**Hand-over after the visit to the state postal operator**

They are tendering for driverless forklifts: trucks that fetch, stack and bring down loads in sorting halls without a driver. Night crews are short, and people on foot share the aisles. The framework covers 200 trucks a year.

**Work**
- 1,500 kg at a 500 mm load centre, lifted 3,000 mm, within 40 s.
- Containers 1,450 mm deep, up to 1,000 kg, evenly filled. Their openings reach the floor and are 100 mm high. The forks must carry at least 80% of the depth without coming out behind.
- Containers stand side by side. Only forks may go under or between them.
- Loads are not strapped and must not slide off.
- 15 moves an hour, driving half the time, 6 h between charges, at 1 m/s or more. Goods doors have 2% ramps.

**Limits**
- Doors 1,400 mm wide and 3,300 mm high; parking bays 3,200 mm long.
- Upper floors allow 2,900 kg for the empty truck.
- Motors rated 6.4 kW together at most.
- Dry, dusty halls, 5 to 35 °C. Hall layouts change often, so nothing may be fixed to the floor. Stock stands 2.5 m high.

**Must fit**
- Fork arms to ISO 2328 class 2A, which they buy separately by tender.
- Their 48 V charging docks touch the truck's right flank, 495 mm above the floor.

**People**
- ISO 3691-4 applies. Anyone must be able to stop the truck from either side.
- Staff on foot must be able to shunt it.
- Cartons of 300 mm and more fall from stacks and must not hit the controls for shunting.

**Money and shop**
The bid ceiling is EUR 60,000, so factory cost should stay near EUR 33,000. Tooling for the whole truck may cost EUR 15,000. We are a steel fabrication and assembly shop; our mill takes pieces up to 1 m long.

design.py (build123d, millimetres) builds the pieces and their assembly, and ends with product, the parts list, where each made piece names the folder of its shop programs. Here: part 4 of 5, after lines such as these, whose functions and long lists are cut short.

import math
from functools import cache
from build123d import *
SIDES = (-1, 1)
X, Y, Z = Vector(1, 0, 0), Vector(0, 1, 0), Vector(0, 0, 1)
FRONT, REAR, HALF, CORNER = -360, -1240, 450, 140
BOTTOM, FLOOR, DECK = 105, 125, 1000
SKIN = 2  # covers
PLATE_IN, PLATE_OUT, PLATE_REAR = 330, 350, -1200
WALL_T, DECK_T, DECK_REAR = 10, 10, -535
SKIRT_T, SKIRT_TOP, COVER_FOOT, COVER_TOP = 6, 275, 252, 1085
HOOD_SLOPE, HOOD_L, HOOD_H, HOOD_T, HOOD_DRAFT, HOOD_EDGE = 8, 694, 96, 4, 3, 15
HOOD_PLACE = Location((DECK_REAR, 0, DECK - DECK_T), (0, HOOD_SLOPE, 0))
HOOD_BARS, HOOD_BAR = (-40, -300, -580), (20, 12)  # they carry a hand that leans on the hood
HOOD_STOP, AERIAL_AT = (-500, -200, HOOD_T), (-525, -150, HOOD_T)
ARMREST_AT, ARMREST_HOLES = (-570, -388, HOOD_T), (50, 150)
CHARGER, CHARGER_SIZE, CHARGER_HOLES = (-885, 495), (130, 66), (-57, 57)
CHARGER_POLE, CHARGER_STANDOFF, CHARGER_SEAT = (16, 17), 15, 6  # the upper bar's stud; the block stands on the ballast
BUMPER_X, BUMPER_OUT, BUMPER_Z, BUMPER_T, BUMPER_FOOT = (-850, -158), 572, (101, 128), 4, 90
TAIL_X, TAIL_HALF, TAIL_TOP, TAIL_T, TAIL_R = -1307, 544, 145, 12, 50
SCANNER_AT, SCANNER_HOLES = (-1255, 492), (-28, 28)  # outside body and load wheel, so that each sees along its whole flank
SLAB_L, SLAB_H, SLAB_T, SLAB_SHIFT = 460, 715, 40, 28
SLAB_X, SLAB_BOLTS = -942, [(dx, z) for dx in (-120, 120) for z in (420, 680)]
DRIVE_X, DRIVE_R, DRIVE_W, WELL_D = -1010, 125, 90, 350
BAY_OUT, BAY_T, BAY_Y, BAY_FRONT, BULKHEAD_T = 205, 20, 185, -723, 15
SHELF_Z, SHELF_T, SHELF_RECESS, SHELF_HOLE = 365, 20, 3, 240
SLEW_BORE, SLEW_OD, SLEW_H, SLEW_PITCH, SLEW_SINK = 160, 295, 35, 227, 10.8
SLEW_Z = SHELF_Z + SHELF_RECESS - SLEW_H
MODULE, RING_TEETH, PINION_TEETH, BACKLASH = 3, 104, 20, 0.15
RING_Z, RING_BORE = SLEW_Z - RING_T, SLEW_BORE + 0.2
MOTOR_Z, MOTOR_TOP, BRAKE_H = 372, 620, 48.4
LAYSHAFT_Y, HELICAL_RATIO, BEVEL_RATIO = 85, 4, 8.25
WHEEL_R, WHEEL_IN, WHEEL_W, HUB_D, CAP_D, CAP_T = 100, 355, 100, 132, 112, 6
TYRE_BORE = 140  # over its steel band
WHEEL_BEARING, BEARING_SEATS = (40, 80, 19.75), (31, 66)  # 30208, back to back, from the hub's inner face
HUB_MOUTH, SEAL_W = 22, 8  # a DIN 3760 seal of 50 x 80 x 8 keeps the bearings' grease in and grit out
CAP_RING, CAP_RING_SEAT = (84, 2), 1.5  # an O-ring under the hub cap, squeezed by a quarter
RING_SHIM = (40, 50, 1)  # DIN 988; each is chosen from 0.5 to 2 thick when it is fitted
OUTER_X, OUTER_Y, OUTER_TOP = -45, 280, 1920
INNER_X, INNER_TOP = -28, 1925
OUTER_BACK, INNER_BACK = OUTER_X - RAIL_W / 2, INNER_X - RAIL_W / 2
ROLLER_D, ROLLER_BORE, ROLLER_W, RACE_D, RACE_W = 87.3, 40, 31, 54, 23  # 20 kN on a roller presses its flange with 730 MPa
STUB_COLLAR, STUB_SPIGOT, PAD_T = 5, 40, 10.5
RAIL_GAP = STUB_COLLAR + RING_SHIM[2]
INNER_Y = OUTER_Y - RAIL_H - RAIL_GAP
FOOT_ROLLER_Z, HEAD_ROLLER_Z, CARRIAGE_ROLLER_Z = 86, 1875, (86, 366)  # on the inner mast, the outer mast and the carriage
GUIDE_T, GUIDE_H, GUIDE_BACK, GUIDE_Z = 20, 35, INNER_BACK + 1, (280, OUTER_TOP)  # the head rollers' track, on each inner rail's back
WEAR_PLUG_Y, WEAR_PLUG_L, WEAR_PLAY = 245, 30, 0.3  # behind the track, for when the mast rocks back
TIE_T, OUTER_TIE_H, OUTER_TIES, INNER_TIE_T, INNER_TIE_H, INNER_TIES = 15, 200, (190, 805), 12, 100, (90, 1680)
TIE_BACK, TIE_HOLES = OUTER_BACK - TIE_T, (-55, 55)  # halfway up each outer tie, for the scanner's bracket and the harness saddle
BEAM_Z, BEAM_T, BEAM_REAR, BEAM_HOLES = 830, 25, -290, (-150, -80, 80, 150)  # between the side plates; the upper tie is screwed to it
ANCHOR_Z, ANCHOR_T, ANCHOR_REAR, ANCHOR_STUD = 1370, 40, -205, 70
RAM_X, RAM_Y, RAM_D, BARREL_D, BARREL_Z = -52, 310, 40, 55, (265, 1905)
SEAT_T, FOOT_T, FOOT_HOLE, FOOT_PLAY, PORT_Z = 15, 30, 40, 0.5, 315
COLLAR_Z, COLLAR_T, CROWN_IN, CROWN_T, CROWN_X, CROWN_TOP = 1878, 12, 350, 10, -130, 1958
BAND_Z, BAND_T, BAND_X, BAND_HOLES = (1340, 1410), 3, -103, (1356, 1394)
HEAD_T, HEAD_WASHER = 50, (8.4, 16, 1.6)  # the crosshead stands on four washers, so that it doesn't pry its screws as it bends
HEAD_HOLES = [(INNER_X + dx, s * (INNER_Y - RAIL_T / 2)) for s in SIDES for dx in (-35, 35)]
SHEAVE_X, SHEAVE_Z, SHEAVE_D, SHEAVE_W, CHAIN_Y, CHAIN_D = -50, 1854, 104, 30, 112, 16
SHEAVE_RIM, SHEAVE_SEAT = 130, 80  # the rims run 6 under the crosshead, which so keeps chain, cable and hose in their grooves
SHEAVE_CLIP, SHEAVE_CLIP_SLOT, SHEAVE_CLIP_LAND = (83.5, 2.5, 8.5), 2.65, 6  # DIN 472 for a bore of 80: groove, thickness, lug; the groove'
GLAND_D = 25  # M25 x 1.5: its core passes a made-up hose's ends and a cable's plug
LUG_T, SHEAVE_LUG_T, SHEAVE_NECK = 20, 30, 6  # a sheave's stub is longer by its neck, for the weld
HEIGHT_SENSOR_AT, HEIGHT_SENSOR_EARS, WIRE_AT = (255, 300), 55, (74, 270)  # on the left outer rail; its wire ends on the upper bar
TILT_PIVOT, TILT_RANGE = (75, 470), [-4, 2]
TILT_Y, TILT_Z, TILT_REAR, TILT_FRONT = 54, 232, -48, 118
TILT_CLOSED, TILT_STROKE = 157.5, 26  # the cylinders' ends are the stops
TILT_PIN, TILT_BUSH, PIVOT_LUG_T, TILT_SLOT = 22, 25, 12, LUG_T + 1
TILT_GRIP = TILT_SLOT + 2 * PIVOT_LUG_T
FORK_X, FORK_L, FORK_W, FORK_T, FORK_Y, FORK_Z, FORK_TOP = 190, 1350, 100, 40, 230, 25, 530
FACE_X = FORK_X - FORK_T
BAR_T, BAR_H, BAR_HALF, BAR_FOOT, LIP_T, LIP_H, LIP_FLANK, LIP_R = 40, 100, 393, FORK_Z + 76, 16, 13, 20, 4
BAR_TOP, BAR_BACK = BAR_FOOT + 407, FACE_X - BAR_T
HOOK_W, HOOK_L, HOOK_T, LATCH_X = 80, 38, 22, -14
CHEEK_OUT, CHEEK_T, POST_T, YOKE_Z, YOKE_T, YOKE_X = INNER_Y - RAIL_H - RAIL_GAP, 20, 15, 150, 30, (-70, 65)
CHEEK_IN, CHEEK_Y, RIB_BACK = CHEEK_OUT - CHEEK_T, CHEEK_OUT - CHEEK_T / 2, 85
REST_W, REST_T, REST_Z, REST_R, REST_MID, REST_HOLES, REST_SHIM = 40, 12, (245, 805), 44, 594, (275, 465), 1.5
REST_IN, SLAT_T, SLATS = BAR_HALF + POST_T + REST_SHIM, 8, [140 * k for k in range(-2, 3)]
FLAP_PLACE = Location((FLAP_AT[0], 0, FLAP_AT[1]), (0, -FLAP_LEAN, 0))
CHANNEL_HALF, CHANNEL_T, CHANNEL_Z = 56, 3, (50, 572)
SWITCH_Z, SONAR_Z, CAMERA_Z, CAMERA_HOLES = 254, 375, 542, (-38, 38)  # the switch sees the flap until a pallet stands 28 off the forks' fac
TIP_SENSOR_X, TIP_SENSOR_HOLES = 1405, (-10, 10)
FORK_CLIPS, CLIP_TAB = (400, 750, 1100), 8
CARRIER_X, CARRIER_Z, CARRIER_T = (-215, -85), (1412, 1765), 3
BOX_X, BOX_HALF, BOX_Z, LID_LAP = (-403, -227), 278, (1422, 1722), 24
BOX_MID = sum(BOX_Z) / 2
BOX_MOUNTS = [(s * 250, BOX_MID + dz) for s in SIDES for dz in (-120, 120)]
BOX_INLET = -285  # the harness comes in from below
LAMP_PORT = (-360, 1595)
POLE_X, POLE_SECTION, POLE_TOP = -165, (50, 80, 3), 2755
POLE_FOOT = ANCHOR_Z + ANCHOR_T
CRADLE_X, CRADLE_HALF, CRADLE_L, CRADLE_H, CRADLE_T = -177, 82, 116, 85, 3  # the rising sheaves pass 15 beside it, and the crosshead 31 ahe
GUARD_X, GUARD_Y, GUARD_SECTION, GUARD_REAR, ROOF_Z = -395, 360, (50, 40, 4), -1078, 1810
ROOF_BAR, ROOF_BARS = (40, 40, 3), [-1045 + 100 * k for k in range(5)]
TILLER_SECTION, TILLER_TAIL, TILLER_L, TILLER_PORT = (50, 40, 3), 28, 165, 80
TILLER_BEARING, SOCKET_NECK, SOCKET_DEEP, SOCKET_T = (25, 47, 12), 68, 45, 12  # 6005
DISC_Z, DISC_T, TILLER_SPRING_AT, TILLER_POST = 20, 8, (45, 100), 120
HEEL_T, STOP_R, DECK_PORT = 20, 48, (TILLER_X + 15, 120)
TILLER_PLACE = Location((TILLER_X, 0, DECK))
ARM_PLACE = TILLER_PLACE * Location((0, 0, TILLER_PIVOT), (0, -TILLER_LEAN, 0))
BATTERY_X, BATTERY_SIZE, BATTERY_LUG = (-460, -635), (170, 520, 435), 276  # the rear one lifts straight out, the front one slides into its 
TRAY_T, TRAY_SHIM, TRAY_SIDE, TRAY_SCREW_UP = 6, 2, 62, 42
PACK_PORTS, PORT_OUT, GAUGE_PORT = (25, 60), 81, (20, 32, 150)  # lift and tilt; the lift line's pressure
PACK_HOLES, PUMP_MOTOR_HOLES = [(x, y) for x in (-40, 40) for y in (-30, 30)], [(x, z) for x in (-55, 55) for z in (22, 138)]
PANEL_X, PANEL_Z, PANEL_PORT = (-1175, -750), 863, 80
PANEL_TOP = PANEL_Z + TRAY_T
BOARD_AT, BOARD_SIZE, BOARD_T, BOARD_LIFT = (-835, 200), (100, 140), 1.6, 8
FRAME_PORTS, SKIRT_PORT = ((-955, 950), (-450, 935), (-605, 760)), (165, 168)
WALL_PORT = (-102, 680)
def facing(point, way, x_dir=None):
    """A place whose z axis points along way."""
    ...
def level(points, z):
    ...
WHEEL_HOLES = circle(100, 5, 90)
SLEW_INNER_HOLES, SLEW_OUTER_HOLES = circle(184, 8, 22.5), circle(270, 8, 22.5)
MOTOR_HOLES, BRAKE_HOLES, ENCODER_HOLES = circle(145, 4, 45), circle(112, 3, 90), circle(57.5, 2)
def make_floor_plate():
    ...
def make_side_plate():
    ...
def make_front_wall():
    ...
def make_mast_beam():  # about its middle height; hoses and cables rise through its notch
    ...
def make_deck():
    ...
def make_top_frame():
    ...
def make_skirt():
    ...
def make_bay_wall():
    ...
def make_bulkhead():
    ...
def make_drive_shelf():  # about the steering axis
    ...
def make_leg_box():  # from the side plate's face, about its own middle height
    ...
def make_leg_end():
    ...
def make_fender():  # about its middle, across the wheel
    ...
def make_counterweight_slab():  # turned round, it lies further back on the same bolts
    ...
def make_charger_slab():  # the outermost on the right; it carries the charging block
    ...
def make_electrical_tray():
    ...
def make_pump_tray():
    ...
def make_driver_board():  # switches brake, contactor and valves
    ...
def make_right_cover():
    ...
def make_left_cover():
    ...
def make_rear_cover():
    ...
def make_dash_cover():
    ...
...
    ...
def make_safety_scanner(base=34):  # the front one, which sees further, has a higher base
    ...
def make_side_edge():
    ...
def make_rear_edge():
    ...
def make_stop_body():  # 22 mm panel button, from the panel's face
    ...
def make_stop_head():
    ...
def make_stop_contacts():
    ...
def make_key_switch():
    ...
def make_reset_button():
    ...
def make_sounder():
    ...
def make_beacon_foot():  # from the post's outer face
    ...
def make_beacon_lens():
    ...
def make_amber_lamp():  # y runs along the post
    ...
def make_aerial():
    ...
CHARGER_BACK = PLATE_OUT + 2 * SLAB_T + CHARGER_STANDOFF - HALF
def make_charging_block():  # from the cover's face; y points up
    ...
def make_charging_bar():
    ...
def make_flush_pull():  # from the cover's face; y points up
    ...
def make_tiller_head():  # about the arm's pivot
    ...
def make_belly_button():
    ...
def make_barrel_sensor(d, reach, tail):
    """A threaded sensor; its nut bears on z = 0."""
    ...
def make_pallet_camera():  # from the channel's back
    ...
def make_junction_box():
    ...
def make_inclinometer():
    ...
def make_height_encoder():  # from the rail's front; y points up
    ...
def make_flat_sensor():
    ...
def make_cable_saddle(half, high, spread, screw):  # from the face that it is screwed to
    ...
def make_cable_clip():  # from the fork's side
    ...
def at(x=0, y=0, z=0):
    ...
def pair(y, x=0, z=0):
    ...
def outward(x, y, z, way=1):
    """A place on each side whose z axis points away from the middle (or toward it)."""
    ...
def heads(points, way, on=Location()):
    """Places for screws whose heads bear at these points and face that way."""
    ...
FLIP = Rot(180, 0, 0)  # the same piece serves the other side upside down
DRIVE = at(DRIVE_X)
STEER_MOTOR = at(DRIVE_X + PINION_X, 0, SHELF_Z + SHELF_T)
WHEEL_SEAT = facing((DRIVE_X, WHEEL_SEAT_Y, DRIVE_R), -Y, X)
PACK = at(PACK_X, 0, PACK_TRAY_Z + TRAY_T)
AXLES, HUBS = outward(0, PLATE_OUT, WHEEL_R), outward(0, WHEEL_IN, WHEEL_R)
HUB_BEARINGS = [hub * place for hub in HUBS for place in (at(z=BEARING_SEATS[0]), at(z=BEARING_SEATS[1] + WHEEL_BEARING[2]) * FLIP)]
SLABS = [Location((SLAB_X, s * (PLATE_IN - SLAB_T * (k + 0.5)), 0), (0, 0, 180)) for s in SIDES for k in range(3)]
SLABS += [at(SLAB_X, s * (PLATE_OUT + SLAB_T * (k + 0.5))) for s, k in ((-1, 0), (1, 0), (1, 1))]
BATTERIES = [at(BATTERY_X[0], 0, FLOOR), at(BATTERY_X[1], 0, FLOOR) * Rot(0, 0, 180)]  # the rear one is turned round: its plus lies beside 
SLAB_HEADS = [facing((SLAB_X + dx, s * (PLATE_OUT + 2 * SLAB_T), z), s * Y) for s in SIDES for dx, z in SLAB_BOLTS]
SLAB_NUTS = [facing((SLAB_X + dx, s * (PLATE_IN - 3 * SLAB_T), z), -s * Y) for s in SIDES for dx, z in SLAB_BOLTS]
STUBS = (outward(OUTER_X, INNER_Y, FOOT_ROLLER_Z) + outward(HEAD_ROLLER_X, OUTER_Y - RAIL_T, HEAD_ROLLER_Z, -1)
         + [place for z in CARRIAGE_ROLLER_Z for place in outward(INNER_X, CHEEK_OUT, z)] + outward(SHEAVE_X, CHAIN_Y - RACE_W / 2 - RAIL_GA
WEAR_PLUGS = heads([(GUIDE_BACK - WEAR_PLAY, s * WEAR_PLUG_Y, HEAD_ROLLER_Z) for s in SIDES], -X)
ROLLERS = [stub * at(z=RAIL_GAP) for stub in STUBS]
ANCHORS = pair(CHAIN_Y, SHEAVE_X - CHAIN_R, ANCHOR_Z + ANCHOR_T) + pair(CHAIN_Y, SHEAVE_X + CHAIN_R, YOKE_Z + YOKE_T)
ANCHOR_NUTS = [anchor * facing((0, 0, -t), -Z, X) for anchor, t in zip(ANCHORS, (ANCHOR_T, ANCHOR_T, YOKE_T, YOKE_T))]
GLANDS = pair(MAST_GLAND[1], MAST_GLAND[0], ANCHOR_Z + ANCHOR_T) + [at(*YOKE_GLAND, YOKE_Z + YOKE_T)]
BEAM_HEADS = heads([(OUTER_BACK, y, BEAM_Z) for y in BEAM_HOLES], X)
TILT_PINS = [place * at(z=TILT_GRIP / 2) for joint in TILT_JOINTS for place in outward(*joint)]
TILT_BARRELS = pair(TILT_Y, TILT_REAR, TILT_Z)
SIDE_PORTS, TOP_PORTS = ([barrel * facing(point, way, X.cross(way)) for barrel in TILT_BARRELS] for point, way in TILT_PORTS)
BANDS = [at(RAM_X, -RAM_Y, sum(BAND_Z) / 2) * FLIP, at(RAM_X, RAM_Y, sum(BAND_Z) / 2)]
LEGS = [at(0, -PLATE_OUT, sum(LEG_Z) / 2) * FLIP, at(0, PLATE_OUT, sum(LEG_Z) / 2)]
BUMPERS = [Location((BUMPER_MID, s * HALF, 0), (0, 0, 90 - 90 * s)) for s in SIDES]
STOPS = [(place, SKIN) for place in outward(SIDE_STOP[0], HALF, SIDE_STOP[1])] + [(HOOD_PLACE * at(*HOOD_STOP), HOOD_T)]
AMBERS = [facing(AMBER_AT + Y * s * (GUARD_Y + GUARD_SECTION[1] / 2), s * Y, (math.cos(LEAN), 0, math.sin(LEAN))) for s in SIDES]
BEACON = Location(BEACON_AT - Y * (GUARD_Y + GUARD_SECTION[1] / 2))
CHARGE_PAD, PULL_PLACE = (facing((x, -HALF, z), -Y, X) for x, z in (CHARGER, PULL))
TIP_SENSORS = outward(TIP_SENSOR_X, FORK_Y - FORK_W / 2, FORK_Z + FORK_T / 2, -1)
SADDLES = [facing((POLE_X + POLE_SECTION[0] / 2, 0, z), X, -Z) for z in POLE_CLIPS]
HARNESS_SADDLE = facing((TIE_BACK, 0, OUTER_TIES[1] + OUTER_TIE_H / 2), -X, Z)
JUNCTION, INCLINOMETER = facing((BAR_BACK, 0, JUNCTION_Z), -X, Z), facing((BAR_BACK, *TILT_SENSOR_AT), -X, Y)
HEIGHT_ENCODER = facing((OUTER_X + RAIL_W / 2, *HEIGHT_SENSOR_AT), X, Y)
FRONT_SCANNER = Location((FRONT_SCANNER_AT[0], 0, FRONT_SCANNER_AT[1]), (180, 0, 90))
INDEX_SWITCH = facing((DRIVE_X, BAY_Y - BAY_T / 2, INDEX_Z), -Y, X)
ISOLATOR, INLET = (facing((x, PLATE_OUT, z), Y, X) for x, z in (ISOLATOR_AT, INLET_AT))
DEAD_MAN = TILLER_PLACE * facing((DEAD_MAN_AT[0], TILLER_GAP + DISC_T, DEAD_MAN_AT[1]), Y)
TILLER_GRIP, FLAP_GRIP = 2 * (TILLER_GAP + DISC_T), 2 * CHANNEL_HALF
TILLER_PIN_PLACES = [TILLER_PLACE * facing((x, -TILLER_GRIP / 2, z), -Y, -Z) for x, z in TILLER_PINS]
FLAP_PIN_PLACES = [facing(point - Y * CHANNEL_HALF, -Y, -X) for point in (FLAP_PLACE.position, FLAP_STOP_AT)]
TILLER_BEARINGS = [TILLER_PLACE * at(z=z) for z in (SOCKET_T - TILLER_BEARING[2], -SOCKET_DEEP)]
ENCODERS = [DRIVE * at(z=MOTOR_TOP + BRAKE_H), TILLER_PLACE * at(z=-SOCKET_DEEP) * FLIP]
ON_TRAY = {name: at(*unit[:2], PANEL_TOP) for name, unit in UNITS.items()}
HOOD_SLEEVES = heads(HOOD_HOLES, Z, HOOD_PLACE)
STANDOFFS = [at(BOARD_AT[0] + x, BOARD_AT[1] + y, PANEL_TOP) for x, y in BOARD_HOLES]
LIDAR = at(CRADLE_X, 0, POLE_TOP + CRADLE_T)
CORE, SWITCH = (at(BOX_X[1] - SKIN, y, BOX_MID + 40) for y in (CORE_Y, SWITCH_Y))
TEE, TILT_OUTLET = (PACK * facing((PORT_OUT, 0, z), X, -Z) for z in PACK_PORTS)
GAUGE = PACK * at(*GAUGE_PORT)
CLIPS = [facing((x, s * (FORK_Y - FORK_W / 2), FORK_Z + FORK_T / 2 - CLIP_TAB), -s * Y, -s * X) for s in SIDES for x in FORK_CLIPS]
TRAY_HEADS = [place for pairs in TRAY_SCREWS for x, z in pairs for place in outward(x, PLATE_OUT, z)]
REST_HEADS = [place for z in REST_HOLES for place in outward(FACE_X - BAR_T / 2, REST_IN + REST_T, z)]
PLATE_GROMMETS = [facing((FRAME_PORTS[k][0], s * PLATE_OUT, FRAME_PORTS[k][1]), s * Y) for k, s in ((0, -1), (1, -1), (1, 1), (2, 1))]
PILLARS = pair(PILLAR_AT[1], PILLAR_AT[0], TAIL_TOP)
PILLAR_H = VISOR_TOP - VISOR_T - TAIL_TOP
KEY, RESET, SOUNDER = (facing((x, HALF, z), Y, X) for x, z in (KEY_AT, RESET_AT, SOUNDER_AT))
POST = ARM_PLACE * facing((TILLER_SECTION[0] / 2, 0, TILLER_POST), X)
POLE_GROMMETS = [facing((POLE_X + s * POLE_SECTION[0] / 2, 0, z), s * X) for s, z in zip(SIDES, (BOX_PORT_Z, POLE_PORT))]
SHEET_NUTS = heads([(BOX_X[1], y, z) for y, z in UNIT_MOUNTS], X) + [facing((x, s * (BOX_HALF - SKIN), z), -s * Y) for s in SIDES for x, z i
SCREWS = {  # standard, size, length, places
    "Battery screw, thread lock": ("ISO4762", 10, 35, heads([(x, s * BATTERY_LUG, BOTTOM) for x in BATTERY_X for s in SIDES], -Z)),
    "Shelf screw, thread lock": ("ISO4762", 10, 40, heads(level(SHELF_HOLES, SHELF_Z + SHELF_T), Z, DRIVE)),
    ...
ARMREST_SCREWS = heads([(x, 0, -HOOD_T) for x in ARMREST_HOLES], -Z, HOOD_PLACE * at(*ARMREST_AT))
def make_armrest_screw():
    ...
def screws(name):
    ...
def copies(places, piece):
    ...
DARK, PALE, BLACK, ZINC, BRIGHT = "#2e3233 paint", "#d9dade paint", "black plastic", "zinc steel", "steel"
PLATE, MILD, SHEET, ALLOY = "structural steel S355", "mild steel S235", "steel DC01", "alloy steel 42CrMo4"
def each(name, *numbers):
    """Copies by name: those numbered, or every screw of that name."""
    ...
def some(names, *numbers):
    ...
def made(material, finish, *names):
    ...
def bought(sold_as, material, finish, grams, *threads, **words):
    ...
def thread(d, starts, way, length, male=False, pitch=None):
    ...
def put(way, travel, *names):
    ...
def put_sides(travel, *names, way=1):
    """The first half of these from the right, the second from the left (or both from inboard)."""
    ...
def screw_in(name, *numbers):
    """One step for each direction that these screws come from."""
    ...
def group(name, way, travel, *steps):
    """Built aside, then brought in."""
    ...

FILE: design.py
def roller_steps(n):
    """A roller on its shim, its thrust pad, and the screw that holds them on their stub."""
    way = STUBS[n - 1].z_axis.direction
    return [put(way, 25, f"Roller shim-{n}"), put(way, 25, *some(["Mast roller inner ring", "Mast roller outer ring"], n)), put(way, 12, f"Thrust pad-{n}"), *screw_in("Pad screw, thread lock", n)]


def pin_steps(*numbers):
    return [*put_sides(55, *each("Tilt pin", *numbers)), *put_sides(8, *each("Tilt circlip", *numbers), way=-1)]


def wheel_steps(n, way):
    rings = ["Wheel bearing inner ring", "Wheel bearing outer ring"]
    return [*group(f"load wheel {n}", way, 110, {"put": [f"Wheel hub-{n}"]}, put(way, 90, *some(["Tyre band", "Load tyre"], n)), put(-way, 55, *some(rings, 2 * n - 1)), put(-way, 35, f"Wheel seal-{n}"),
                   put(way, 35, *some(rings, 2 * n))),
            put(way, 16, f"Wheel shim-{n}"), put(way, 16, f"Wheel circlip-{n}"), put(way, 10, f"Hub cap O-ring-{n}"), put(way, 8, f"Hub cap-{n}")]


def fork_steps(n, side):
    """Hooked on at the lower bar's gate, then slid out to its notch."""
    return [{"put": [f"Fork-{n}"], "path": [[0, -side * FORK_Y, 0], [0, 0, 14], [80, 0, 0]]}, put(Z, 35, f"Fork latch-{n}")]


def sheave_steps(n, way):
    rings = [put(way, 30, *some(["Sheave bearing inner ring", "Sheave bearing outer ring"], n)), put(way, 20, f"Sheave circlip-{n}")]
    return [put(way, 25, f"Roller shim-{n + 8}"), *group(f"sheave {n}", way, 35, {"put": [f"Sheave-{n}"]}, *rings), put(way, 20, f"Thrust pad-{n + 8}"), *screw_in("Pad screw, thread lock", n + 8)]


def stop_steps(n):
    way = STOPS[n - 1][0].z_axis.direction
    return [put(way, 20, *some(["Emergency stop body", "Emergency stop head"], n)), put(-way, 14, f"Emergency stop nut-{n}"), put(-way, 10, f"Emergency stop contacts-{n}")]


GEARBOX = "helical-bevel drive gearbox 33:1, 800 N m, oil filled"
TRACTION_MOTOR = "servo motor 48 V 3 kW with resolver, 9.55 N m at 3000 rpm, 24 N m peak"
BRAKE = "spring-applied motor brake 16 N m, 24 V 30 W, with hand release and encoder seat"
DRIVE_WHEEL, LOAD_TYRE = "polyurethane drive wheel 250 x 90, five holes", "press-on band tyre 200 x 100, bore 131.8, polyurethane 93 Shore A on steel, 1900 kg"
SLEWING = "sealed four-point slewing bearing 160 x 295 x 35"
STEERING = "servo gear motor 48 V 400 W with multi-turn absolute safety encoder and planetary gearbox, 57 N m at 60 rpm"  # 1.27 N m through 50:1
PACK_NAME = "hydraulic gear pump 180 bar, 7.5 L/min, with 6 L tank and relief, check, lowering, tilt and load-holding valves, 24 V coils"
TILT_CYLINDER = f"single-acting hydraulic cylinder, ram 50 x {TILT_STROKE}, forks for {TILT_PIN} mm pins, 180 bar"
LIFT_CYLINDER = "single-acting hydraulic lift cylinder, ram 40 x 1500, 180 bar"
STOP_BUTTON = "emergency stop mushroom switch for a 22.3 hole, two opening contacts"
NAVIGATION, BEACON_NAME = "navigation lidar 360 degrees, 24 V 6 W, Ethernet", "tower beacon 24 V 3 W on a side foot"
TILLER_HEAD, CHARGER_NAME = "tiller head with throttle, lift keys and belly button, 24 V, CAN", "charging contact block 100 A, two poles, covered terminals"
PANEL_DEVICES = {"Key switch": "key switch for a 22.3 hole, off, manual and automatic, 48 V 1 A", "Reset button": "push button for a 22.3 hole, one closing contact, 24 V",
                 "Sounder": "panel sounder for a 22.3 hole, 24 V 1 W, 95 dB"}
ROLLER_NAMES = {"Mast roller": "full-complement mast roller bearing 40 x 87.3 x 31, sealed, 80 kN static, picked from oversizes to 0.7 under its channel",
                "Sheave bearing": "full-complement roller bearing 40 x 80 x 23, sealed, 80 kN static", "Wheel bearing": "tapered roller bearing 30208, 40 x 80 x 19.75"}
ROLLER_GRAMS = {"Mast roller": (190, 870), "Sheave bearing": (190, 430), "Wheel bearing": (200, 240)}
ROLLER_CARRIERS = ["inner mast"] * 2 + ["frame"] * 2 + ["carriage"] * 4
ON_STUB = ["Roller shim", "Thrust pad", "Pad screw, thread lock"]
G_STUD = thread(G_QUARTER, [(0, 0, 0)], -Z, 12, True, 1.337)
ANCHOR_SET = ["Chain anchor", "Anchor lock nut", "Anchor nut"]
OUTER_RAILS, INNER_RAILS = ["Right outer rail-1", "Left outer rail-1"], ["Right inner rail-1", "Left inner rail-1"]
SIDE_PLATES, BAY_WALLS, BARS = each("Side plate", 1, 2), each("Bay wall", 1, 2), ["Upper bar-1", "Lower bar-1"]
ARM_UP, ARM_FRONT = ARM_PLACE.z_axis.direction, ARM_PLACE.x_axis.direction
TILLER_RINGS = ["Tiller bearing inner ring", "Tiller bearing outer ring"]
BOX_NUTS = each("Sheet nut", *range(1, 13))
TILT_IN = TILT_FRONT - TILT_REAR - TILT_CLOSED
RIGHT_LEFT = list(enumerate(("right", "left"), 1))


if __name__ == "__main__":
    assembly = Compound(children=[
        at() * make_floor_plate(),  # Floor plate-1
        *copies(pair((PLATE_IN + PLATE_OUT) / 2), make_side_plate()),  # Side plate
        at() * make_front_wall(),  # Front wall-1
        at() * make_deck(),  # Deck-1
        at() * make_top_frame(),  # Top frame-1
        at() * make_skirt(),  # Skirt-1
        *copies(pair(BAY_Y), make_bay_wall()),  # Bay wall
        at() * make_bulkhead(),  # Bulkhead-1
        at(DRIVE_X, 0, SHELF_Z) * make_drive_shelf(),  # Drive shelf-1
        *copies(LEGS, make_leg_box()),  # Leg box
        *copies(LEGS, make_leg_end()),  # Leg end
        *copies(pair((PLATE_OUT + WHEEL_IN + WHEEL_W) / 2), make_fender()),  # Fender
        at(z=BEAM_Z) * make_mast_beam(),  # Mast beam-1
        *copies(BEAM_HEADS, make_ring(13, 24, 2.5)),  # Mast washer
        *copies([place * at(z=2.5) for place in BEAM_HEADS], make_hexagon_bolt(12, 18, 7.5, 40)),  # Mast screw, thread lock
        *copies(PLATE_GROMMETS, make_grommet(40, 34, PLATE_OUT - PLATE_IN)),  # Plate grommet
        facing((FRONT, *WALL_PORT), X) * make_grommet(PANEL_PORT, 68, WALL_T),  # Wall grommet-1
        INDEX_SWITCH * make_flat_sensor(),  # Steering index switch-1
        *copies(SLABS, make_counterweight_slab()),  # Counterweight slab
        at(SLAB_X, -PLATE_OUT - 1.5 * SLAB_T) * make_charger_slab(),  # Charger slab-1
        *copies(SLAB_HEADS + SLAB_NUTS, make_ring(17, 30, 3)),  # Counterweight washer
        *copies([place * at(z=3) for place in SLAB_HEADS], make_hexagon_bolt(16, 24, 10, 260)),  # Counterweight bolt
        *copies([place * at(z=3) for place in SLAB_NUTS], make_lock_nut(16, 24, 14.8, 19.6)),  # Counterweight nut
        *copies(BATTERIES, make_battery()),  # Battery
        DRIVE * make_gearbox_housing(),  # Gearbox housing-1
        DRIVE * at(z=DRIVE_R) * make_gearbox_output(),  # Gearbox output shaft-1
        DRIVE * at(y=LAYSHAFT_Y) * make_gearbox_layshaft(),  # Gearbox layshaft-1
        DRIVE * make_gearbox_input(),  # Gearbox input shaft-1
        DRIVE * make_motor_stator(),  # Traction motor stator-1
        DRIVE * make_motor_rotor(),  # Traction motor rotor-1
        DRIVE * at(z=MOTOR_TOP) * make_brake_body(),  # Brake body-1
        DRIVE * at(z=MOTOR_TOP) * make_brake_disc(),  # Brake disc-1
        *copies(ENCODERS, make_encoder()),  # Absolute encoder
        WHEEL_SEAT * make_drive_wheel_centre(),  # Drive wheel centre-1
        WHEEL_SEAT * at(z=WHEEL_SEAT_Y - DRIVE_W / 2) * make_tyre(200, 2 * DRIVE_R, DRIVE_W),  # Drive tyre-1
        DRIVE * at(z=RING_Z) * make_ring_gear(),  # Ring gear-1
        DRIVE * at(z=SLEW_Z) * make_slewing_inner_ring(),  # Slewing bearing inner ring-1
        DRIVE * at(z=SLEW_Z) * make_slewing_outer_ring(),  # Slewing bearing outer ring-1
        STEER_MOTOR * make_steering_motor(),  # Steering motor-1
        STEER_MOTOR * Rot(0, 0, 180 / PINION_TEETH) * make_steering_shaft(),  # Steering motor shaft-1
        STEER_MOTOR * Location((0, 0, PINION_Z), (0, 0, 180 / PINION_TEETH)) * make_pinion(),  # Pinion-1
        STEER_MOTOR * at(z=PINION_Z - 2) * make_ring(6.6, 30, 2),  # Pinion washer-1
        at() * make_pump_tray(),  # Pump tray-1
        PACK * make_valve_block(),  # Pump and valve block-1
        PACK * make_pump_motor(),  # Pump motor-1
        PACK * make_oil_tank(),  # Oil tank-1
        TEE * make_hose_tee(),  # Hose tee-1
        *copies([TILT_OUTLET, *TOP_PORTS], make_port_fitting(14, COUPLING_H, 4.8)),  # Hose coupling
        GAUGE * make_port_fitting(19, 50),  # Pressure sensor-1
        *copies([place * at(z=PLATE_IN - PLATE_OUT - TRAY_SHIM) for place in TRAY_HEADS], make_ring(6.4, 18, TRAY_SHIM)),  # Tray shim
        at() * make_electrical_tray(),  # Electrical tray-1
        ON_TRAY["Traction drive"] * make_traction_drive(),  # Traction drive-1
        ON_TRAY["Pump controller"] * make_pump_controller(),  # Pump controller-1
        ON_TRAY["Steering drive"] * make_steering_drive(),  # Steering drive-1
        ON_TRAY["Converter"] * make_converter(),  # Converter-1
        ON_TRAY["Safety relay"] * make_safety_relay(),  # Safety relay-1
        ON_TRAY["Main contactor"] * make_main_contactor(),  # Main contactor-1
        ON_TRAY["Main fuse"] * make_main_fuse(),  # Main fuse-1
        ON_TRAY["Precharge relay"] * make_precharge_relay(),  # Precharge relay-1
        ON_TRAY["CAN hub"] * make_can_hub(),  # CAN hub-1
        ISOLATOR * make_battery_isolator(),  # Battery isolator-1
        INLET * make_charging_socket(),  # Charging socket-1
        ON_TRAY["Charge contactor"] * make_charge_contactor(),  # Charge contactor-1
        ON_TRAY["Branch fuses"] * make_branch_fuses(),  # Branch fuses-1
        at(DRIVE_X, 0, PANEL_TOP) * make_grommet(PANEL_PORT, 68, TRAY_T),  # Tray grommet-1
        *copies(STANDOFFS, make_standoff(3, 5.5, BOARD_LIFT, 6)),  # Board standoff
        at(*BOARD_AT, PANEL_TOP + BOARD_LIFT) * make_driver_board(),  # Driver board-1
        *copies(TILT_BARRELS, make_tilt_barrel()),  # Tilt cylinder barrel
        *copies(pair(TILT_Y, TILT_FRONT, TILT_Z), make_tilt_rod()),  # Tilt cylinder rod
        SIDE_PORTS[0] * make_port_fitting(14, 6),  # Port plug-1
        SIDE_PORTS[1] * make_hose_elbow(),  # Hose elbow-1
        *copies(TILT_PINS, make_tilt_pin()),  # Tilt pin
        *copies([pin * at(z=-(TILT_GRIP + LUG_T) / 2) for pin in TILT_PINS], make_ring(TILT_PIN, TILT_BUSH, LUG_T)),  # Tilt bush
        *copies([pin * at(z=-TILT_GRIP - PIN_PLAY - 1.25) for pin in TILT_PINS], make_circlip(TILT_PIN)),  # Tilt circlip
        *copies(AXLES, make_stub_axle()),  # Stub axle
        *copies(HUBS, make_wheel_hub()),  # Wheel hub
        *copies(HUBS, make_ring(HUB_D, TYRE_BORE, WHEEL_W)),  # Tyre band
        *copies(HUBS, make_tyre(TYRE_BORE, 2 * WHEEL_R, WHEEL_W)),  # Load tyre
        *copies(HUB_BEARINGS, make_wheel_bearing_ring(WHEEL_BEARING[0])),  # Wheel bearing inner ring
        *copies(HUB_BEARINGS, make_wheel_bearing_ring(WHEEL_BEARING[1])),  # Wheel bearing outer ring
        *copies([axle * at(z=AXLE_GROOVE + 0.05) for axle in AXLES], make_circlip(40)),  # Wheel circlip
        *copies([axle * at(z=AXLE_GROOVE - RING_SHIM[2]) for axle in AXLES], make_ring(*RING_SHIM)),  # Wheel shim
        *copies([hub * at(z=HUB_MOUTH) for hub in HUBS], make_wheel_seal()),  # Wheel seal
        *copies([hub * at(z=WHEEL_W - CAP_T - CAP_RING_SEAT / 2) for hub in HUBS], make_cap_ring()),  # Hub cap O-ring
        *copies([hub * at(z=WHEEL_W - CAP_T) for hub in HUBS], make_hub_cap()),  # Hub cap
        at(OUTER_X, -OUTER_Y) * make_right_outer_rail(),  # Right outer rail-1
        at(OUTER_X, OUTER_Y) * make_left_outer_rail(),  # Left outer rail-1
        *copies([at(OUTER_X, -OUTER_Y, HEAD_ROLLER_Z) * FLIP, at(OUTER_X, OUTER_Y, HEAD_ROLLER_Z)], make_rail_head()),  # Rail head
        *copies([at(OUTER_BACK, 0, z) for z in OUTER_TIES], make_outer_tie()),  # Outer tie
        at(z=ANCHOR_Z) * make_anchor_beam(),  # Anchor beam-1
        *copies(pair(OUTER_Y + FOOT_T / 2), make_mast_foot()),  # Mast foot
        at() * make_scanner_bracket(),  # Scanner bracket-1
        HARNESS_SADDLE * make_cable_saddle(42, 15, TIE_HOLES[1], 6),  # Harness saddle-1
        *copies(GLANDS, make_cable_gland()),  # Cable gland
        *copies(pair(RAM_Y, RAM_X, BARREL_Z[0]), make_cylinder_seat()),  # Cylinder seat
        *copies([at(RAM_X, -RAM_Y, COLLAR_Z + COLLAR_T) * FLIP, at(RAM_X, RAM_Y, COLLAR_Z)], make_cylinder_collar()),  # Cylinder collar
        at() * make_mast_crown(),  # Mast crown-1
        *copies([band * at(BAND_X - RAM_X, OUTER_Y - RAM_Y) for band in BANDS], make_band_block()),  # Band block
        *copies(BANDS, make_cylinder_band()),  # Cylinder band
        *copies(pair(RAM_Y, RAM_X), make_lift_barrel()),  # Lift cylinder barrel
        *copies(pair(RAM_Y, RAM_X), make_lift_ram()),  # Lift cylinder ram
        *copies(heads([(RAM_X - BARREL_D / 2, s * RAM_Y, PORT_Z) for s in SIDES], -X), make_burst_valve()),  # Hose burst valve
        *copies(heads([(RAM_X + 35, s * RAM_Y, BARREL_Z[0] - SEAT_T / 2) for s in SIDES], X), make_set_screw()),  # Barrel set screw, thread lock
        *copies(WEAR_PLUGS, make_wear_plug()),  # Wear plug
        *copies([place * at(z=GUIDE_BACK - WEAR_PLAY - OUTER_BACK) for place in WEAR_PLUGS], make_nut(12, 18, 6)),  # Wear plug nut
        *copies(STUBS[:8], make_roller_stub()),  # Roller stub
        *copies(STUBS[8:], make_sheave_stub()),  # Sheave stub
        *copies([stub * at(z=STUB_COLLAR) for stub in STUBS], make_ring(*RING_SHIM)),  # Roller shim
        *copies(ROLLERS[:8], make_ring(ROLLER_BORE, RACE_D, RACE_W)),  # Mast roller inner ring
        *copies(ROLLERS[:8], make_ring(RACE_D + 0.1, ROLLER_D, ROLLER_W)),  # Mast roller outer ring
        *copies(ROLLERS[8:], make_ring(ROLLER_BORE, RACE_D, RACE_W)),  # Sheave bearing inner ring
        *copies(ROLLERS[8:], make_ring(RACE_D + 0.1, SHEAVE_SEAT, RACE_W)),  # Sheave bearing outer ring
        *copies([place * at(z=RACE_W / 2) * FLIP for place in ROLLERS[8:]], make_sheave()),  # Sheave
        *copies([place * at(z=RACE_W + 0.05) for place in ROLLERS[8:]], make_sheave_circlip()),  # Sheave circlip
        *copies([stub * at(z=PAD_Z) for stub in STUBS], make_thrust_pad()),  # Thrust pad
        at(INNER_X, -INNER_Y) * make_right_inner_rail(),  # Right inner rail-1
        at(INNER_X, INNER_Y) * make_left_inner_rail(),  # Left inner rail-1
        *copies([at(INNER_BACK, 0, z) for z in INNER_TIES], make_inner_tie()),  # Inner tie
        *copies(pair(INNER_Y + GUIDE_H / 2, GUIDE_BACK), make_guide_strip()),  # Guide strip
        *copies(heads(level(HEAD_HOLES, INNER_RAIL_TOP), Z), make_ring(*HEAD_WASHER)),  # Crosshead washer
        at(z=INNER_TOP) * make_crosshead(),  # Crosshead-1
        facing((BAR_BACK, WIRE_AT[1], TILT_PIVOT[1]), -X) * make_anchor_post(WIRE_POST_H),  # Draw wire post-1
        *copies(pair(CHAIN_Y - RACE_W / 2 - RAIL_GAP - SHEAVE_NECK - SHEAVE_LUG_T / 2, SHEAVE_X, SHEAVE_Z), make_sheave_lug()),  # Sheave lug
        *copies(ANCHORS, make_chain_anchor()),  # Chain anchor
        *copies(ANCHORS, make_nut(16, 24, 8)),  # Anchor lock nut
        *copies(ANCHOR_NUTS, make_nut(16, 24, 14.8)),  # Anchor nut
        at(FACE_X, 0, BAR_TOP) * make_upper_bar(),  # Upper bar-1
        at(FACE_X, 0, BAR_FOOT) * FLIP * make_lower_bar(),  # Lower bar-1
        *copies(pair(BAR_HALF + POST_T / 2), make_carriage_post()),  # Carriage post
        *copies(pair(CHEEK_Y), make_carriage_cheek()),  # Carriage cheek
        at(z=YOKE_Z) * make_chain_yoke(),  # Chain yoke-1

        at() * make_carriage_tie(),  # Carriage tie-1
        *copies(TILT_BARRELS, make_tilt_lug()),  # Tilt lug
        *copies(pair(TILT_Y), make_tilt_rib()),  # Tilt rib
        *copies([at(y=s * (CHEEK_Y + k * (TILT_GRIP - PIVOT_LUG_T) / 2)) for s in SIDES for k in SIDES], make_pivot_lug()),  # Pivot lug
        *copies([place * at(z=-REST_T - REST_SHIM) for place in REST_HEADS], make_ring(13, 30, REST_SHIM)),  # Backrest shim
        at(FACE_X - BAR_T / 2) * make_backrest_hoop(),  # Backrest hoop-1
        at(FACE_X - BAR_T / 2) * make_backrest_rail(),  # Backrest rail-1
        *copies([at(FACE_X - BAR_T / 2, y) for y in SLATS], make_backrest_slat()),  # Backrest slat
        *copies(pair(FORK_Y), make_fork()),  # Fork
        *copies(pair(FORK_Y, FACE_X + LATCH_X, FORK_TOP), make_latch_pin()),  # Fork latch
        *copies(TIP_SENSORS, make_flat_sensor()),  # Fork tip sensor
        *copies(CLIPS, make_cable_clip()),  # Fork cable clip
        at() * make_sensor_channel(),  # Sensor channel-1
        FLAP_PLACE * make_pallet_flap(),  # Pallet flap-1
        FLAP_PLACE * facing((FLAP_FACE - SKIN, 0, -FLAP_SPRING_DOWN), -X) * make_clinch_nut(6),  # Spring seat nut-1
        facing(FLAP_SPRING[0] + FLAP_SPRING_WAY * FLAP_SPRING_ENDS[0], FLAP_SPRING_WAY) * make_flap_spring(),  # Flap spring-1
        *copies(FLAP_PIN_PLACES, make_headed_pin(8, FLAP_GRIP)),  # Flap pin
        *copies([place * at(z=-FLAP_GRIP - PIN_PLAY - 0.75) for place in FLAP_PIN_PLACES], make_e_clip(8)),  # Flap clip
        facing((FACE_X + CHANNEL_T, 0, SWITCH_Z), X) * make_barrel_sensor(18, 25, 35),  # Flap switch-1
        facing((FACE_X + CHANNEL_T, 0, SONAR_Z), X) * make_barrel_sensor(18, 26, 35),  # Ultrasonic sensor-1
        at(FACE_X, 0, CAMERA_Z) * make_pallet_camera(),  # Pallet camera-1
        JUNCTION * make_junction_box(),  # Junction box-1
        INCLINOMETER * make_inclinometer(),  # Inclinometer-1
        HEIGHT_ENCODER * make_height_encoder(),  # Height encoder-1
        at(POLE_X) * make_lidar_pole(),  # Lidar pole-1
        at(POLE_X, 0, POLE_FOOT) * make_pole_foot(),  # Pole foot-1
        at(CRADLE_X, 0, POLE_TOP) * make_lidar_cradle(),  # Lidar cradle-1
        LIDAR * at(*LIDAR_PORT) * make_grommet(LIDAR_PORT_D, 9, CRADLE_T),  # Cradle grommet-1
        *copies(POLE_GROMMETS, make_grommet(20, 9, POLE_SECTION[2])),  # Pole grommet
        LIDAR * make_lidar_base(),  # Lidar base-1
        LIDAR * at(z=LIDAR_BASE) * make_lidar_window(),  # Lidar window-1
        *copies(SADDLES, make_cable_saddle(5, 9, 22, 3)),  # Cable saddle
        at() * make_box_carrier(),  # Box carrier-1
        *copies(heads([(CARRIER_X[0], y, z) for y, z in BOX_MOUNTS], -X), make_standoff(6, 10, CARRIER_X[0] - BOX_X[1], 8)),  # Box standoff
        *copies(heads([(CARRIER_X[0] + CARRIER_T, y, z) for y, z in BOX_MOUNTS], X), make_clinch_nut(6)),  # Carrier nut
        *copies(SHEET_NUTS, make_clinch_nut(4)),  # Sheet nut
        at() * make_equipment_box(),  # Equipment box-1
        CORE * make_core_controller(),  # Core controller-1
        SWITCH * make_ethernet_switch(),  # Ethernet switch-1
        *copies(outward(LAMP_PORT[0], BOX_HALF, LAMP_PORT[1]), make_grommet(12, 4.5, SKIN)),  # Box grommet
        at(BOX_INLET, 0, BOX_Z[0] + SKIN) * make_grommet(PANEL_PORT, 68, SKIN),  # Inlet grommet-1
        at() * make_box_lid(),  # Box lid-1
        at(BOX_X[0] - SKIN, 0, BOX_MID) * make_display(),  # Display-1
        *copies(pair(GUARD_Y, z=DECK), make_guard_foot()),  # Guard foot
        *copies(pair(GUARD_Y), make_guard_post()),  # Guard post
        *copies([at(x, 0, ROOF_Z) for x in ROOF_BARS] + [Location(on_knee(58), (0, 32, 0))], make_roof_bar()),  # Roof bar
        *copies([facing((GUARD_REAR, s * GUARD_Y, ROOF_Z), -X, Z) for s in SIDES], make_tube_plug()),  # Tube plug
        *copies(AMBERS, make_amber_lamp()),  # Amber lamp
        BEACON * make_beacon_foot(),  # Beacon foot-1
        BEACON * make_beacon_lens(),  # Beacon lens-1
        TILLER_PLACE * make_tiller_socket(),  # Tiller socket-1
        *copies(TILLER_BEARINGS, make_ring(TILLER_BEARING[0], 32, TILLER_BEARING[2])),  # Tiller bearing inner ring
        *copies(TILLER_BEARINGS, make_ring(32.1, *TILLER_BEARING[1:])),  # Tiller bearing outer ring
        TILLER_PLACE * make_tiller_column(),  # Tiller column-1
        TILLER_PLACE * at(z=-SOCKET_DEEP - 1.25) * make_circlip(25),  # Column circlip-1
        TILLER_PLACE * make_tiller_disc(),  # Tiller disc-1
        *copies([TILLER_PLACE * place for place in pair(TILLER_GAP + DISC_T / 2)], make_tiller_cheek()),  # Tiller cheek
        *copies(TILLER_PIN_PLACES, make_headed_pin(10, TILLER_GRIP)),  # Tiller pin
        *copies([place * at(z=-TILLER_GRIP - PIN_PLAY - 1.05) for place in TILLER_PIN_PLACES], make_e_clip(10)),  # Tiller clip
        ARM_PLACE * make_tiller_arm(),  # Tiller arm-1
        ARM_PLACE * make_tiller_heel(),  # Tiller heel-1
        at(*DECK_PORT, DECK) * make_grommet(20, 11, DECK_T),  # Deck grommet-1
        ARM_PLACE * facing((0, TILLER_SECTION[1] / 2, TILLER_PORT), Y) * make_grommet(12, 5.5, TILLER_SECTION[2]),  # Tiller grommet-1
        DEAD_MAN * make_barrel_sensor(8, 25, DISC_T - 0.5),  # Dead-man switch-1
        POST * make_anchor_post(POST_H),  # Spring post-1
        POST * at(z=-TILLER_SECTION[2]) * FLIP * make_lock_nut(6, 10, 5.2, 7),  # Spring post nut-1
        facing(TILLER_SPRING[0] - TILLER_SPRING_WAY * 6, TILLER_SPRING_WAY, TILLER_SPRING_WAY.cross(Y)) * make_tiller_spring(),  # Tiller spring-1
        ARM_PLACE * make_tiller_head(),  # Tiller head-1
        ARM_PLACE * make_belly_button(),  # Belly button-1
        at() * make_dash_cover(),  # Dash cover-1
        at() * make_right_cover(),  # Right cover-1
        at() * make_left_cover(),  # Left cover-1
        at() * make_rear_cover(),  # Rear cover-1
        *copies([HOOD_PLACE * at(x) for x in HOOD_BARS], make_hood_bar()),  # Hood bar
        HOOD_PLACE * make_hood(),  # Hood-1
        *copies(HOOD_SLEEVES, make_hood_sleeve()),  # Hood sleeve
        HOOD_PLACE * at(*ARMREST_AT) * make_armrest(),  # Armrest-1
        *copies(ARMREST_SCREWS, make_armrest_screw()),  # Armrest screw
        HOOD_PLACE * at(*AERIAL_AT) * make_aerial(),  # Aerial-1
        HOOD_PLACE * at(*AERIAL_AT) * at(z=-HOOD_T - 4) * make_nut(12, 17, 4),  # Aerial nut-1
        *copies([place for place, t in STOPS], make_stop_body()),  # Emergency stop body
        *copies([place for place, t in STOPS], make_stop_head()),  # Emergency stop head
        *copies([place * at(z=-t - 6) for place, t in STOPS], make_nut(22, 27, 6)),  # Emergency stop nut
        *copies([place for place, t in STOPS], make_stop_contacts()),  # Emergency stop contacts
        KEY * make_key_switch(),  # Key switch-1
        KEY * at(z=-SKIN - 6) * make_nut(22, 27, 6),  # Key switch nut-1
        RESET * make_reset_button(),  # Reset button-1
        RESET * at(z=-SKIN - 6) * make_nut(22, 27, 6),  # Reset button nut-1
        SOUNDER * make_sounder(),  # Sounder-1
        SOUNDER * at(z=-SKIN - 6) * make_nut(22, 27, 6),  # Sounder nut-1
        CHARGE_PAD * make_charging_block(),  # Charging block-1
        *copies([CHARGE_PAD * Rot(0, 0, turn) * at(y=CHARGER_POLE[1]) for turn in (180, 0)], make_charging_bar()),  # Charging bar
        *copies(heads([(x, 0, CHARGER_BACK - CHARGER_STANDOFF) for x in CHARGER_HOLES], Z, CHARGE_PAD), make_standoff(6, 10, CHARGER_STANDOFF, 8)),  # Charger standoff
        PULL_PLACE * make_flush_pull(),  # Flush pull-1
        *copies(BUMPERS, make_side_bumper()),  # Side bumper
        *copies([place * at(y=BUMPER_OUT - HALF) for place in BUMPERS], make_side_edge()),  # Side safety edge
        at() * make_rear_bumper(),  # Rear bumper-1
        *copies(heads([(REAR + SKIN, s * SKIRT_PORT[0], SKIRT_PORT[1]) for s in SIDES], -X), make_grommet(25, 19, SKIRT_T)),  # Skirt grommet
        at() * make_rear_edge(),  # Rear safety edge-1
        *copies(pair(SCANNER_AT[1], SCANNER_AT[0], TAIL_TOP), make_safety_scanner()),  # Safety scanner
        FRONT_SCANNER * make_safety_scanner(49),  # Front scanner-1
        *copies(PILLARS, make_standoff(6, 10, PILLAR_H, 10)),  # Scanner guard pillar
        at() * make_right_scanner_guard(),  # Right scanner guard-1
        at() * make_left_scanner_guard(),  # Left scanner guard-1
        *screws("Battery screw, thread lock"),  # Battery screw, thread lock
        *screws("Shelf screw, thread lock"),  # Shelf screw, thread lock
        *screws("Index switch screw, thread lock"),  # Index switch screw, thread lock
        *screws("Isolator screw, thread lock"),  # Isolator screw, thread lock
        *screws("Charging socket screw, thread lock"),  # Charging socket screw, thread lock
        *screws("Bracket screw, thread lock"),  # Bracket screw, thread lock
        *screws("Front scanner screw, nylon patch"),  # Front scanner screw, nylon patch
        *screws("Harness screw, thread lock"),  # Harness screw, thread lock
        *screws("Gearbox screw, thread lock"),  # Gearbox screw, thread lock
        *screws("Slewing ring screw, thread lock"),  # Slewing ring screw, thread lock
        *screws("Motor screw, thread lock"),  # Motor screw, thread lock
        *screws("Brake screw, thread lock"),  # Brake screw, thread lock
        *screws("Encoder screw"),  # Encoder screw
        *screws("Wheel screw, thread lock"),  # Wheel screw, thread lock
        *screws("Steering motor screw, thread lock"),  # Steering motor screw, thread lock
        *screws("Pinion screw, thread lock"),  # Pinion screw, thread lock
        *screws("Pack screw, thread lock"),  # Pack screw, thread lock
        *screws("Pump motor screw, thread lock"),  # Pump motor screw, thread lock
        *screws("Unit screw"),  # Unit screw
        *screws("Board screw"),  # Board screw
        *screws("Tray screw, thread lock"),  # Tray screw, thread lock
        *screws("Pad screw, thread lock"),  # Pad screw, thread lock
        *screws("Crosshead screw, thread lock"),  # Crosshead screw, thread lock
        *screws("Ram screw, thread lock"),  # Ram screw, thread lock
        *screws("Band screw, thread lock"),  # Band screw, thread lock
        *screws("Axle screw, thread lock"),  # Axle screw, thread lock
        *screws("Cap screw"),  # Cap screw
        *screws("Backrest screw, thread lock"),  # Backrest screw, thread lock
        *screws("Channel screw, thread lock"),  # Channel screw, thread lock
        *screws("Camera screw, thread lock"),  # Camera screw, thread lock
        *screws("Junction screw"),  # Junction screw
        *screws("Tip sensor screw"),  # Tip sensor screw
        *screws("Inclinometer screw"),  # Inclinometer screw
        *screws("Height encoder screw, thread lock"),  # Height encoder screw, thread lock
        *screws("Pole foot screw, thread lock"),  # Pole foot screw, thread lock
        *screws("Pole screw, thread lock"),  # Pole screw, thread lock
        *screws("Lidar screw, thread lock"),  # Lidar screw, thread lock
        *screws("Clip screw, thread lock"),  # Clip screw, thread lock
        *screws("Saddle screw"),  # Saddle screw
        *screws("Carrier screw, thread lock"),  # Carrier screw, thread lock
        *screws("Box screw, thread lock"),  # Box screw, thread lock
        *screws("Controller screw"),  # Controller screw
        *screws("Display screw"),  # Display screw
        *screws("Lid screw"),  # Lid screw
        *screws("Guard screw, thread lock"),  # Guard screw, thread lock
        *screws("Lamp screw"),  # Lamp screw
        *screws("Socket screw, thread lock"),  # Socket screw, thread lock
        *screws("Tiller stop screw, thread lock"),  # Tiller stop screw, thread lock
        *screws("Tiller head screw"),  # Tiller head screw
        *screws("Dash screw, thread lock"),  # Dash screw, thread lock
        *screws("Cover screw, thread lock"),  # Cover screw, thread lock
        *screws("Charger screw"),  # Charger screw
        *screws("Hood screw"),  # Hood screw
        *screws("Bumper screw, thread lock"),  # Bumper screw, thread lock
        *screws("Scanner screw"),  # Scanner screw
        *screws("Scanner guard screw, thread lock"),  # Scanner guard screw, thread lock
        *screws("Edge screw"),  # Edge screw
    ])

    product = {
        "name": "autonomous counterbalanced forklift",
        "yearly": 200,
        "pieces": {
            **made(PLATE, DARK, "Floor plate", "Side plate", "Front wall", "Deck", "Top frame", "Bay wall", "Bulkhead", "Drive shelf", "Mast beam",
                   "Right outer rail", "Left outer rail", "Rail head", "Outer tie", "Anchor beam", "Mast foot", "Cylinder seat", "Cylinder collar", "Band block", "Roller stub",
                   "Right inner rail", "Left inner rail", "Guide strip", "Inner tie", "Crosshead", "Sheave lug", "Sheave stub",
                   "Carriage cheek", "Chain yoke", "Carriage tie", "Tilt lug", "Upper bar", "Lower bar", "Carriage post", "Tilt rib", "Pivot lug"),
            **made(MILD, DARK, "Skirt", "Leg box", "Leg end", "Fender", "Counterweight slab", "Charger slab", "Mast crown", "Cylinder band", "Backrest hoop", "Backrest rail", "Backrest slat",
                   "Sensor channel", "Lidar pole", "Pole foot", "Lidar cradle", "Box carrier", "Guard foot", "Guard post", "Roof bar",
                   "Tiller socket", "Tiller column", "Tiller disc", "Tiller cheek", "Tiller arm", "Tiller heel", "Hood bar", "Side bumper", "Rear bumper", "Right scanner guard", "Left scanner guard", "Scanner bracket"),
            **made(MILD, ZINC, "Pump tray", "Electrical tray"),
            **made(SHEET, DARK, "Dash cover", "Equipment box", "Box lid"),
            **made(SHEET, PALE, "Right cover", "Left cover", "Rear cover"),
            **made(SHEET, ZINC, "Pallet flap"),
            **made(ALLOY, "blackened steel", "Stub axle", "Tilt pin"),
            **made("steel C45", "blackened steel", "Ring gear", "Pinion", "Sheave"),
            **made("steel C45", DARK, "Wheel hub"),
            **made("phosphor bronze", "bronze", "Thrust pad"),
            **made("aluminium 6061-T6", "aluminium", "Hub cap"),
            **made("spring steel", "blackened steel", "Flap spring", "Tiller spring"),
            **made("ABS", "#3a3d40 plastic", "Hood"),
            **made("PETG", "#2a2b2d plastic", "Armrest"),
            **made("FR4", "green", "Driver board"),
            **{name: {"bought": f"{standard} M{d}x{length}"} for name, (standard, d, length, places) in SCREWS.items()},
            "Armrest screw": {"bought": "TAPPING 4.8x16"},
            "Counterweight washer": {"bought": "ISO7089 M16"},
            "Counterweight bolt": bought("hexagon bolt ISO 4014 M16 x 260, 8.8", "steel", ZINC, 450, thread(16, [(0, 0, -203)], -Z, 57, True)),
            "Counterweight nut": {"bought": "ISO7040 M16"},
            "Mast screw, thread lock": {"bought": "ISO4017 M12x40"},
            "Mast washer": {"bought": "ISO7089 M12"},
            "Crosshead washer": {"bought": "ISO7089 M8"},
            "Wear plug": bought("brass-tipped set screw M12 x 30", "steel", "blackened steel", 22, thread(12, [(0, 0, 3)], Z, WEAR_PLUG_L - 3, True)),
            "Wear plug nut": {"bought": "ISO4035 M12"},
            "Wheel seal": bought("rotary shaft seal 50 x 80 x 8, type AS, nbr", "rubber NBR", "black rubber", 48),
            "Hub cap O-ring": {"bought": "ORING 84x2"},
            **{name: bought("shim ring DIN 988 40 x 50 x 1", "steel", BRIGHT, 5.5) for name in ("Roller shim", "Wheel shim")},
            "Tray shim": bought("shim washer 6.4 x 18 x 2", "steel", ZINC, 3.5),
            "Backrest shim": bought("shim washer 13 x 30 x 1.5", "steel", ZINC, 7),
            "Tilt bush": bought("wrapped steel bush with PTFE lining, ISO 3547, 22 x 25 x 20", "steel", "tin", 17),
            "Fork": bought("forged fork arm ISO 2328 class 2A, 100 x 40 x 1350, 1000 kg at 500, proof tested to ISO 2330", ALLOY, DARK, 58200,
                           thread(20, [(FACE_X + LATCH_X, 0, FORK_TOP)], -Z, HOOK_T - 2, pitch=1.5),
                           *[thread(4, [(x, s * FORK_W / 2, FORK_Z + FORK_T / 2) for x in xs], -s * Y, deep)
                             for s in SIDES for xs, deep in (([TIP_SENSOR_X + x for x in TIP_SENSOR_HOLES], 10), (FORK_CLIPS, 8))]),
            "Spring post nut": {"bought": "ISO7040 M6"},
            "Barrel set screw, thread lock": {"bought": "ISO4026 M8x25"},
            "Anchor lock nut": {"bought": "ISO4035 M16"},
            "Anchor nut": {"bought": "ISO4032 M16"},
            "Spring seat nut": {"bought": "CLINCH M6"},
            "Carrier nut": {"bought": "CLINCH M6"},
            "Sheet nut": {"bought": "CLINCH M4"},
            "Pinion washer": bought("fender washer 6.6 x 30 x 2", "steel", ZINC, 10),
            "Board standoff": bought("male-female hexagon standoff M3 x 8 + 6, 5.5 across flats, brass", "brass", "brass", 2, thread(3, [(0, 0, 0)], -Z, 6, True), thread(3, [(0, 0, 8)], -Z, 6)),
            "Box standoff": bought("male-female hexagon standoff M6 x 12 + 8, 10 across flats, steel", "steel", ZINC, 7, thread(6, [(0, 0, 0)], -Z, 8, True), thread(6, [(0, 0, 12)], -Z, 10)),
            "Charger standoff": bought("male-female hexagon standoff M6 x 15 + 8, 10 across flats, steel", "steel", ZINC, 9, thread(6, [(0, 0, 0)], -Z, 8, True), thread(6, [(0, 0, CHARGER_STANDOFF)], -Z, 12)),
            "Scanner guard pillar": bought("male-female hexagon standoff M6 x 100 + 10, 10 across flats, steel", "steel", "blackened steel", 67,
                                           thread(6, [(0, 0, 0)], -Z, 10, True), thread(6, [(0, 0, PILLAR_H)], -Z, 12)),
            **{f"{name} circlip": bought(f"shaft circlip DIN 471 {d} x {CIRCLIP[d][1]}", "spring steel", "blackened steel", grams, flexible=True)
               for name, d, grams in (("Tilt", TILT_PIN, 1.5), ("Column", 25, 1.8), ("Wheel", 40, 6))},
            "Sheave circlip": bought(f"bore circlip DIN 472 {SHEAVE_SEAT} x {SHEAVE_CLIP[1]}", "spring steel", "blackened steel", 22, flexible=True),
            "Flap clip": {"bought": "DIN6799 6"},
            "Tiller clip": {"bought": "DIN6799 8"},
            "Flap pin": bought("headed pin 8 x 116 with clip groove", "steel", ZINC, 50),
            "Tiller pin": bought("headed pin 10 x 61 with clip groove", "steel", ZINC, 41),
            **{name: bought(f"anchor post M6 x {high}, stud 12", "steel", ZINC, grams, thread(6, [(0, 0, 0)], -Z, 12, True)) for name, high, grams in (("Spring post", POST_H, 10), ("Draw wire post", WIRE_POST_H, 14))},
            "Fork latch": bought("fork latch plunger M20 x 1.5, 14 mm pin, sprung", "steel", "blackened steel", 105, thread(20, [(0, 0, 0)], -Z, HOOK_T - 3, True, 1.5)),
            "Chain anchor": bought("leaf chain anchor bolt M16 for LH1044, with pin and cotter", "steel", "blackened steel", 250, thread(16, [(0, 0, 20)], -Z, ANCHOR_STUD + 20, True)),
            "Cable gland": bought("split cable gland M25 x 1.5, for 8 to 11 mm", "brass", "nickel", 85, thread(GLAND_D, [(0, 0, 0)], -Z, 10, True, 1.5)),
            "Tube plug": bought("tube end plug for tube 50 x 40 x 4", "LDPE", BLACK, 12),
            "Box grommet": bought("open grommet, hole 12, sheet 2, bore 4.5", "rubber EPDM", "black rubber", 1),
            "Tiller grommet": bought("open grommet, hole 12, sheet 3, bore 5.5", "rubber EPDM", "black rubber", 1),
            "Cradle grommet": bought("split grommet, hole 16, sheet 3", "rubber EPDM", "black rubber", 2),
            "Pole grommet": bought("split grommet, hole 20, sheet 3", "rubber EPDM", "black rubber", 3),
            "Deck grommet": bought("split grommet, hole 20, plate 10", "rubber EPDM", "black rubber", 4),
            "Plate grommet": bought("open grommet, hole 40, plate 20", "rubber EPDM", "black rubber", 11),
            "Wall grommet": bought("open grommet, hole 80, plate 10", "rubber EPDM", "black rubber", 25),
            "Inlet grommet": bought("open grommet, hole 80, sheet 2", "rubber EPDM", "black rubber", 12),
            "Harness saddle": bought("harness saddle 82 x 14, two holes", "steel", ZINC, 19),
            "Tray grommet": bought("open grommet, hole 80, plate 6", "rubber EPDM", "black rubber", 19),
            "Skirt grommet": bought("open grommet, hole 25, plate 6", "rubber EPDM", "black rubber", 4),
            "Hood sleeve": bought("flanged spacer sleeve for M6, 18 x 8.5 x 4", "steel", "blackened steel", 4),
            "Cable saddle": bought("cable saddle for 8 mm cable, two holes", "steel", ZINC, 9),
            "Fork cable clip": bought("cable clip for 4 mm cable, one hole", "steel", "blackened steel", 2),
            "Flush pull": bought("snap-in flush pull 56 x 166", "ABS", "#b9bbbf plastic", 35),
            **{f"{kind} {ring} ring": bought(sold_as, "bearing steel 100Cr6", BRIGHT, grams)
               for kind, sold_as in ROLLER_NAMES.items() for ring, grams in zip(("inner", "outer"), ROLLER_GRAMS[kind])},
            "Tiller bearing inner ring": {"bought": "BEARING 6005"},
            "Tiller bearing outer ring": {"bought": "BEARING 6005"},
            "Tyre band": bought(LOAD_TYRE, "steel", DARK, 1340),
            "Load tyre": bought(LOAD_TYRE, "TPU", "#c9981e plastic", 1880),
            "Drive wheel centre": bought(DRIVE_WHEEL, "cast iron", DARK, 7500),
            "Drive tyre": bought(DRIVE_WHEEL, "TPU", "#d9a520 plastic", 1900),
            "Gearbox housing": bought(GEARBOX, "cast iron", "#50565c paint", 29000, thread(10, level(SLEW_INNER_HOLES, RING_Z), -Z, 19), thread(8, level(MOTOR_HOLES, MOTOR_Z), -Z, 20)),
            "Gearbox output shaft": bought(GEARBOX, "case-hardening steel 16MnCr5", BRIGHT, 5400, thread(12, [(x, WHEEL_SEAT_Y, z) for x, z in WHEEL_HOLES], Y, 20)),
            "Gearbox layshaft": bought(GEARBOX, "case-hardening steel 16MnCr5", BRIGHT, 2300),
            "Gearbox input shaft": bought(GEARBOX, "case-hardening steel 16MnCr5", BRIGHT, 580),
            "Traction motor stator": bought(TRACTION_MOTOR, "steel", "#202224 paint", 13000, thread(6, level(BRAKE_HOLES, MOTOR_TOP), -Z, 16)),
            "Traction motor rotor": bought(TRACTION_MOTOR, "steel", BRIGHT, 5500),
            "Brake body": bought(BRAKE, "steel", ZINC, 2344, thread(4, level(ENCODER_HOLES, BRAKE_H), -Z, 12)),
            "Brake disc": bought(BRAKE, "steel", "blackened steel", 300),
            "Absolute encoder": bought("hollow-shaft absolute safety encoder, bore 20, 24 V, CAN and two sine tracks", "aluminium 6061-T6", BLACK, 150),
            "Slewing bearing inner ring": bought(SLEWING, ALLOY, BRIGHT, 5400),
            "Slewing bearing outer ring": bought(SLEWING, ALLOY, BRIGHT, 6600, thread(10, level(SLEW_OUTER_HOLES, 0), Z, SLEW_H)),
            "Steering motor": bought(STEERING, "aluminium 6061-T6", "#202224 paint", 4200),
            "Steering motor shaft": bought(STEERING, "steel", BRIGHT, 700, thread(6, [(0, 0, PINION_Z + 0.5)], Z, 16)),
            "Pump and valve block": bought(PACK_NAME, "aluminium 6061-T6", "aluminium", 6500, thread(8, level(PACK_HOLES, 0), Z, 18), thread(6, [(x, -45, z) for x, z in PUMP_MOTOR_HOLES], Y, 18),
                                           thread(G_QUARTER, [(PORT_OUT, 0, z) for z in PACK_PORTS], -X, 14, pitch=1.337), thread(G_QUARTER, [GAUGE_PORT], -Z, 14, pitch=1.337)),
            "Hose tee": bought("adjustable branch tee, G 1/4 stud with O-ring, two hose ends, 315 bar", "steel", ZINC, 85, G_STUD),
            "Hose elbow": bought("long adjustable elbow with burst restrictor, G 1/4 stud with O-ring, one hose end, 315 bar", "steel", ZINC, 88, G_STUD),
            "Hose coupling": bought("straight swivel hose end, G 1/4 stud with O-ring, 315 bar", "steel", ZINC, 42, G_STUD),
            "Port plug": bought("hexagon plug G 1/4 with O-ring, 400 bar", "steel", ZINC, 27, G_STUD),
            "Pressure sensor": bought("pressure sensor 250 bar, G 1/4, 24 V, 4 to 20 mA", "stainless steel 304", BRIGHT, 75, G_STUD),
            "Pump motor": bought("DC pump motor 48 V 3 kW, suppressed", "steel", "#202224 paint", 13000),
            "Oil tank": bought(PACK_NAME, "HDPE", "#e4e0d2 plastic", 5800),
            "Tilt cylinder barrel": bought(TILT_CYLINDER, "steel", DARK, 1350, *[thread(G_QUARTER, [point], -way, 13, pitch=1.337) for point, way in TILT_PORTS]),
            "Tilt cylinder rod": bought(TILT_CYLINDER, "steel", "chrome", 1550),
            "Lift cylinder barrel": bought(LIFT_CYLINDER, "steel", DARK, 11500, thread(16.7, [(-BARREL_D / 2, 0, PORT_Z)], X, 14, pitch=1.337)),
            "Lift cylinder ram": bought(LIFT_CYLINDER, "steel", "chrome", 15700, thread(12, [(0, 0, INNER_TOP)], -Z, 30)),
            "Hose burst valve": bought("hose burst valve G 3/8, closes at 12 L/min", "steel", ZINC, 95, thread(16.7, [(0, 0, 0)], -Z, 12, True, 1.337)),
            "Battery": bought("lithium iron phosphate battery module 24 V 150 Ah, with protection, thermistors and CAN", "steel", "#24508f paint", 60000,
                              thread(10, [(0, s * BATTERY_LUG, 0) for s in SIDES], Z, 15)),
            "Traction drive": bought("servo drive 48 V 80 A, 200 A peak, resolver input, CAN, safe torque off", "aluminium 6061-T6", "aluminium", 2400),
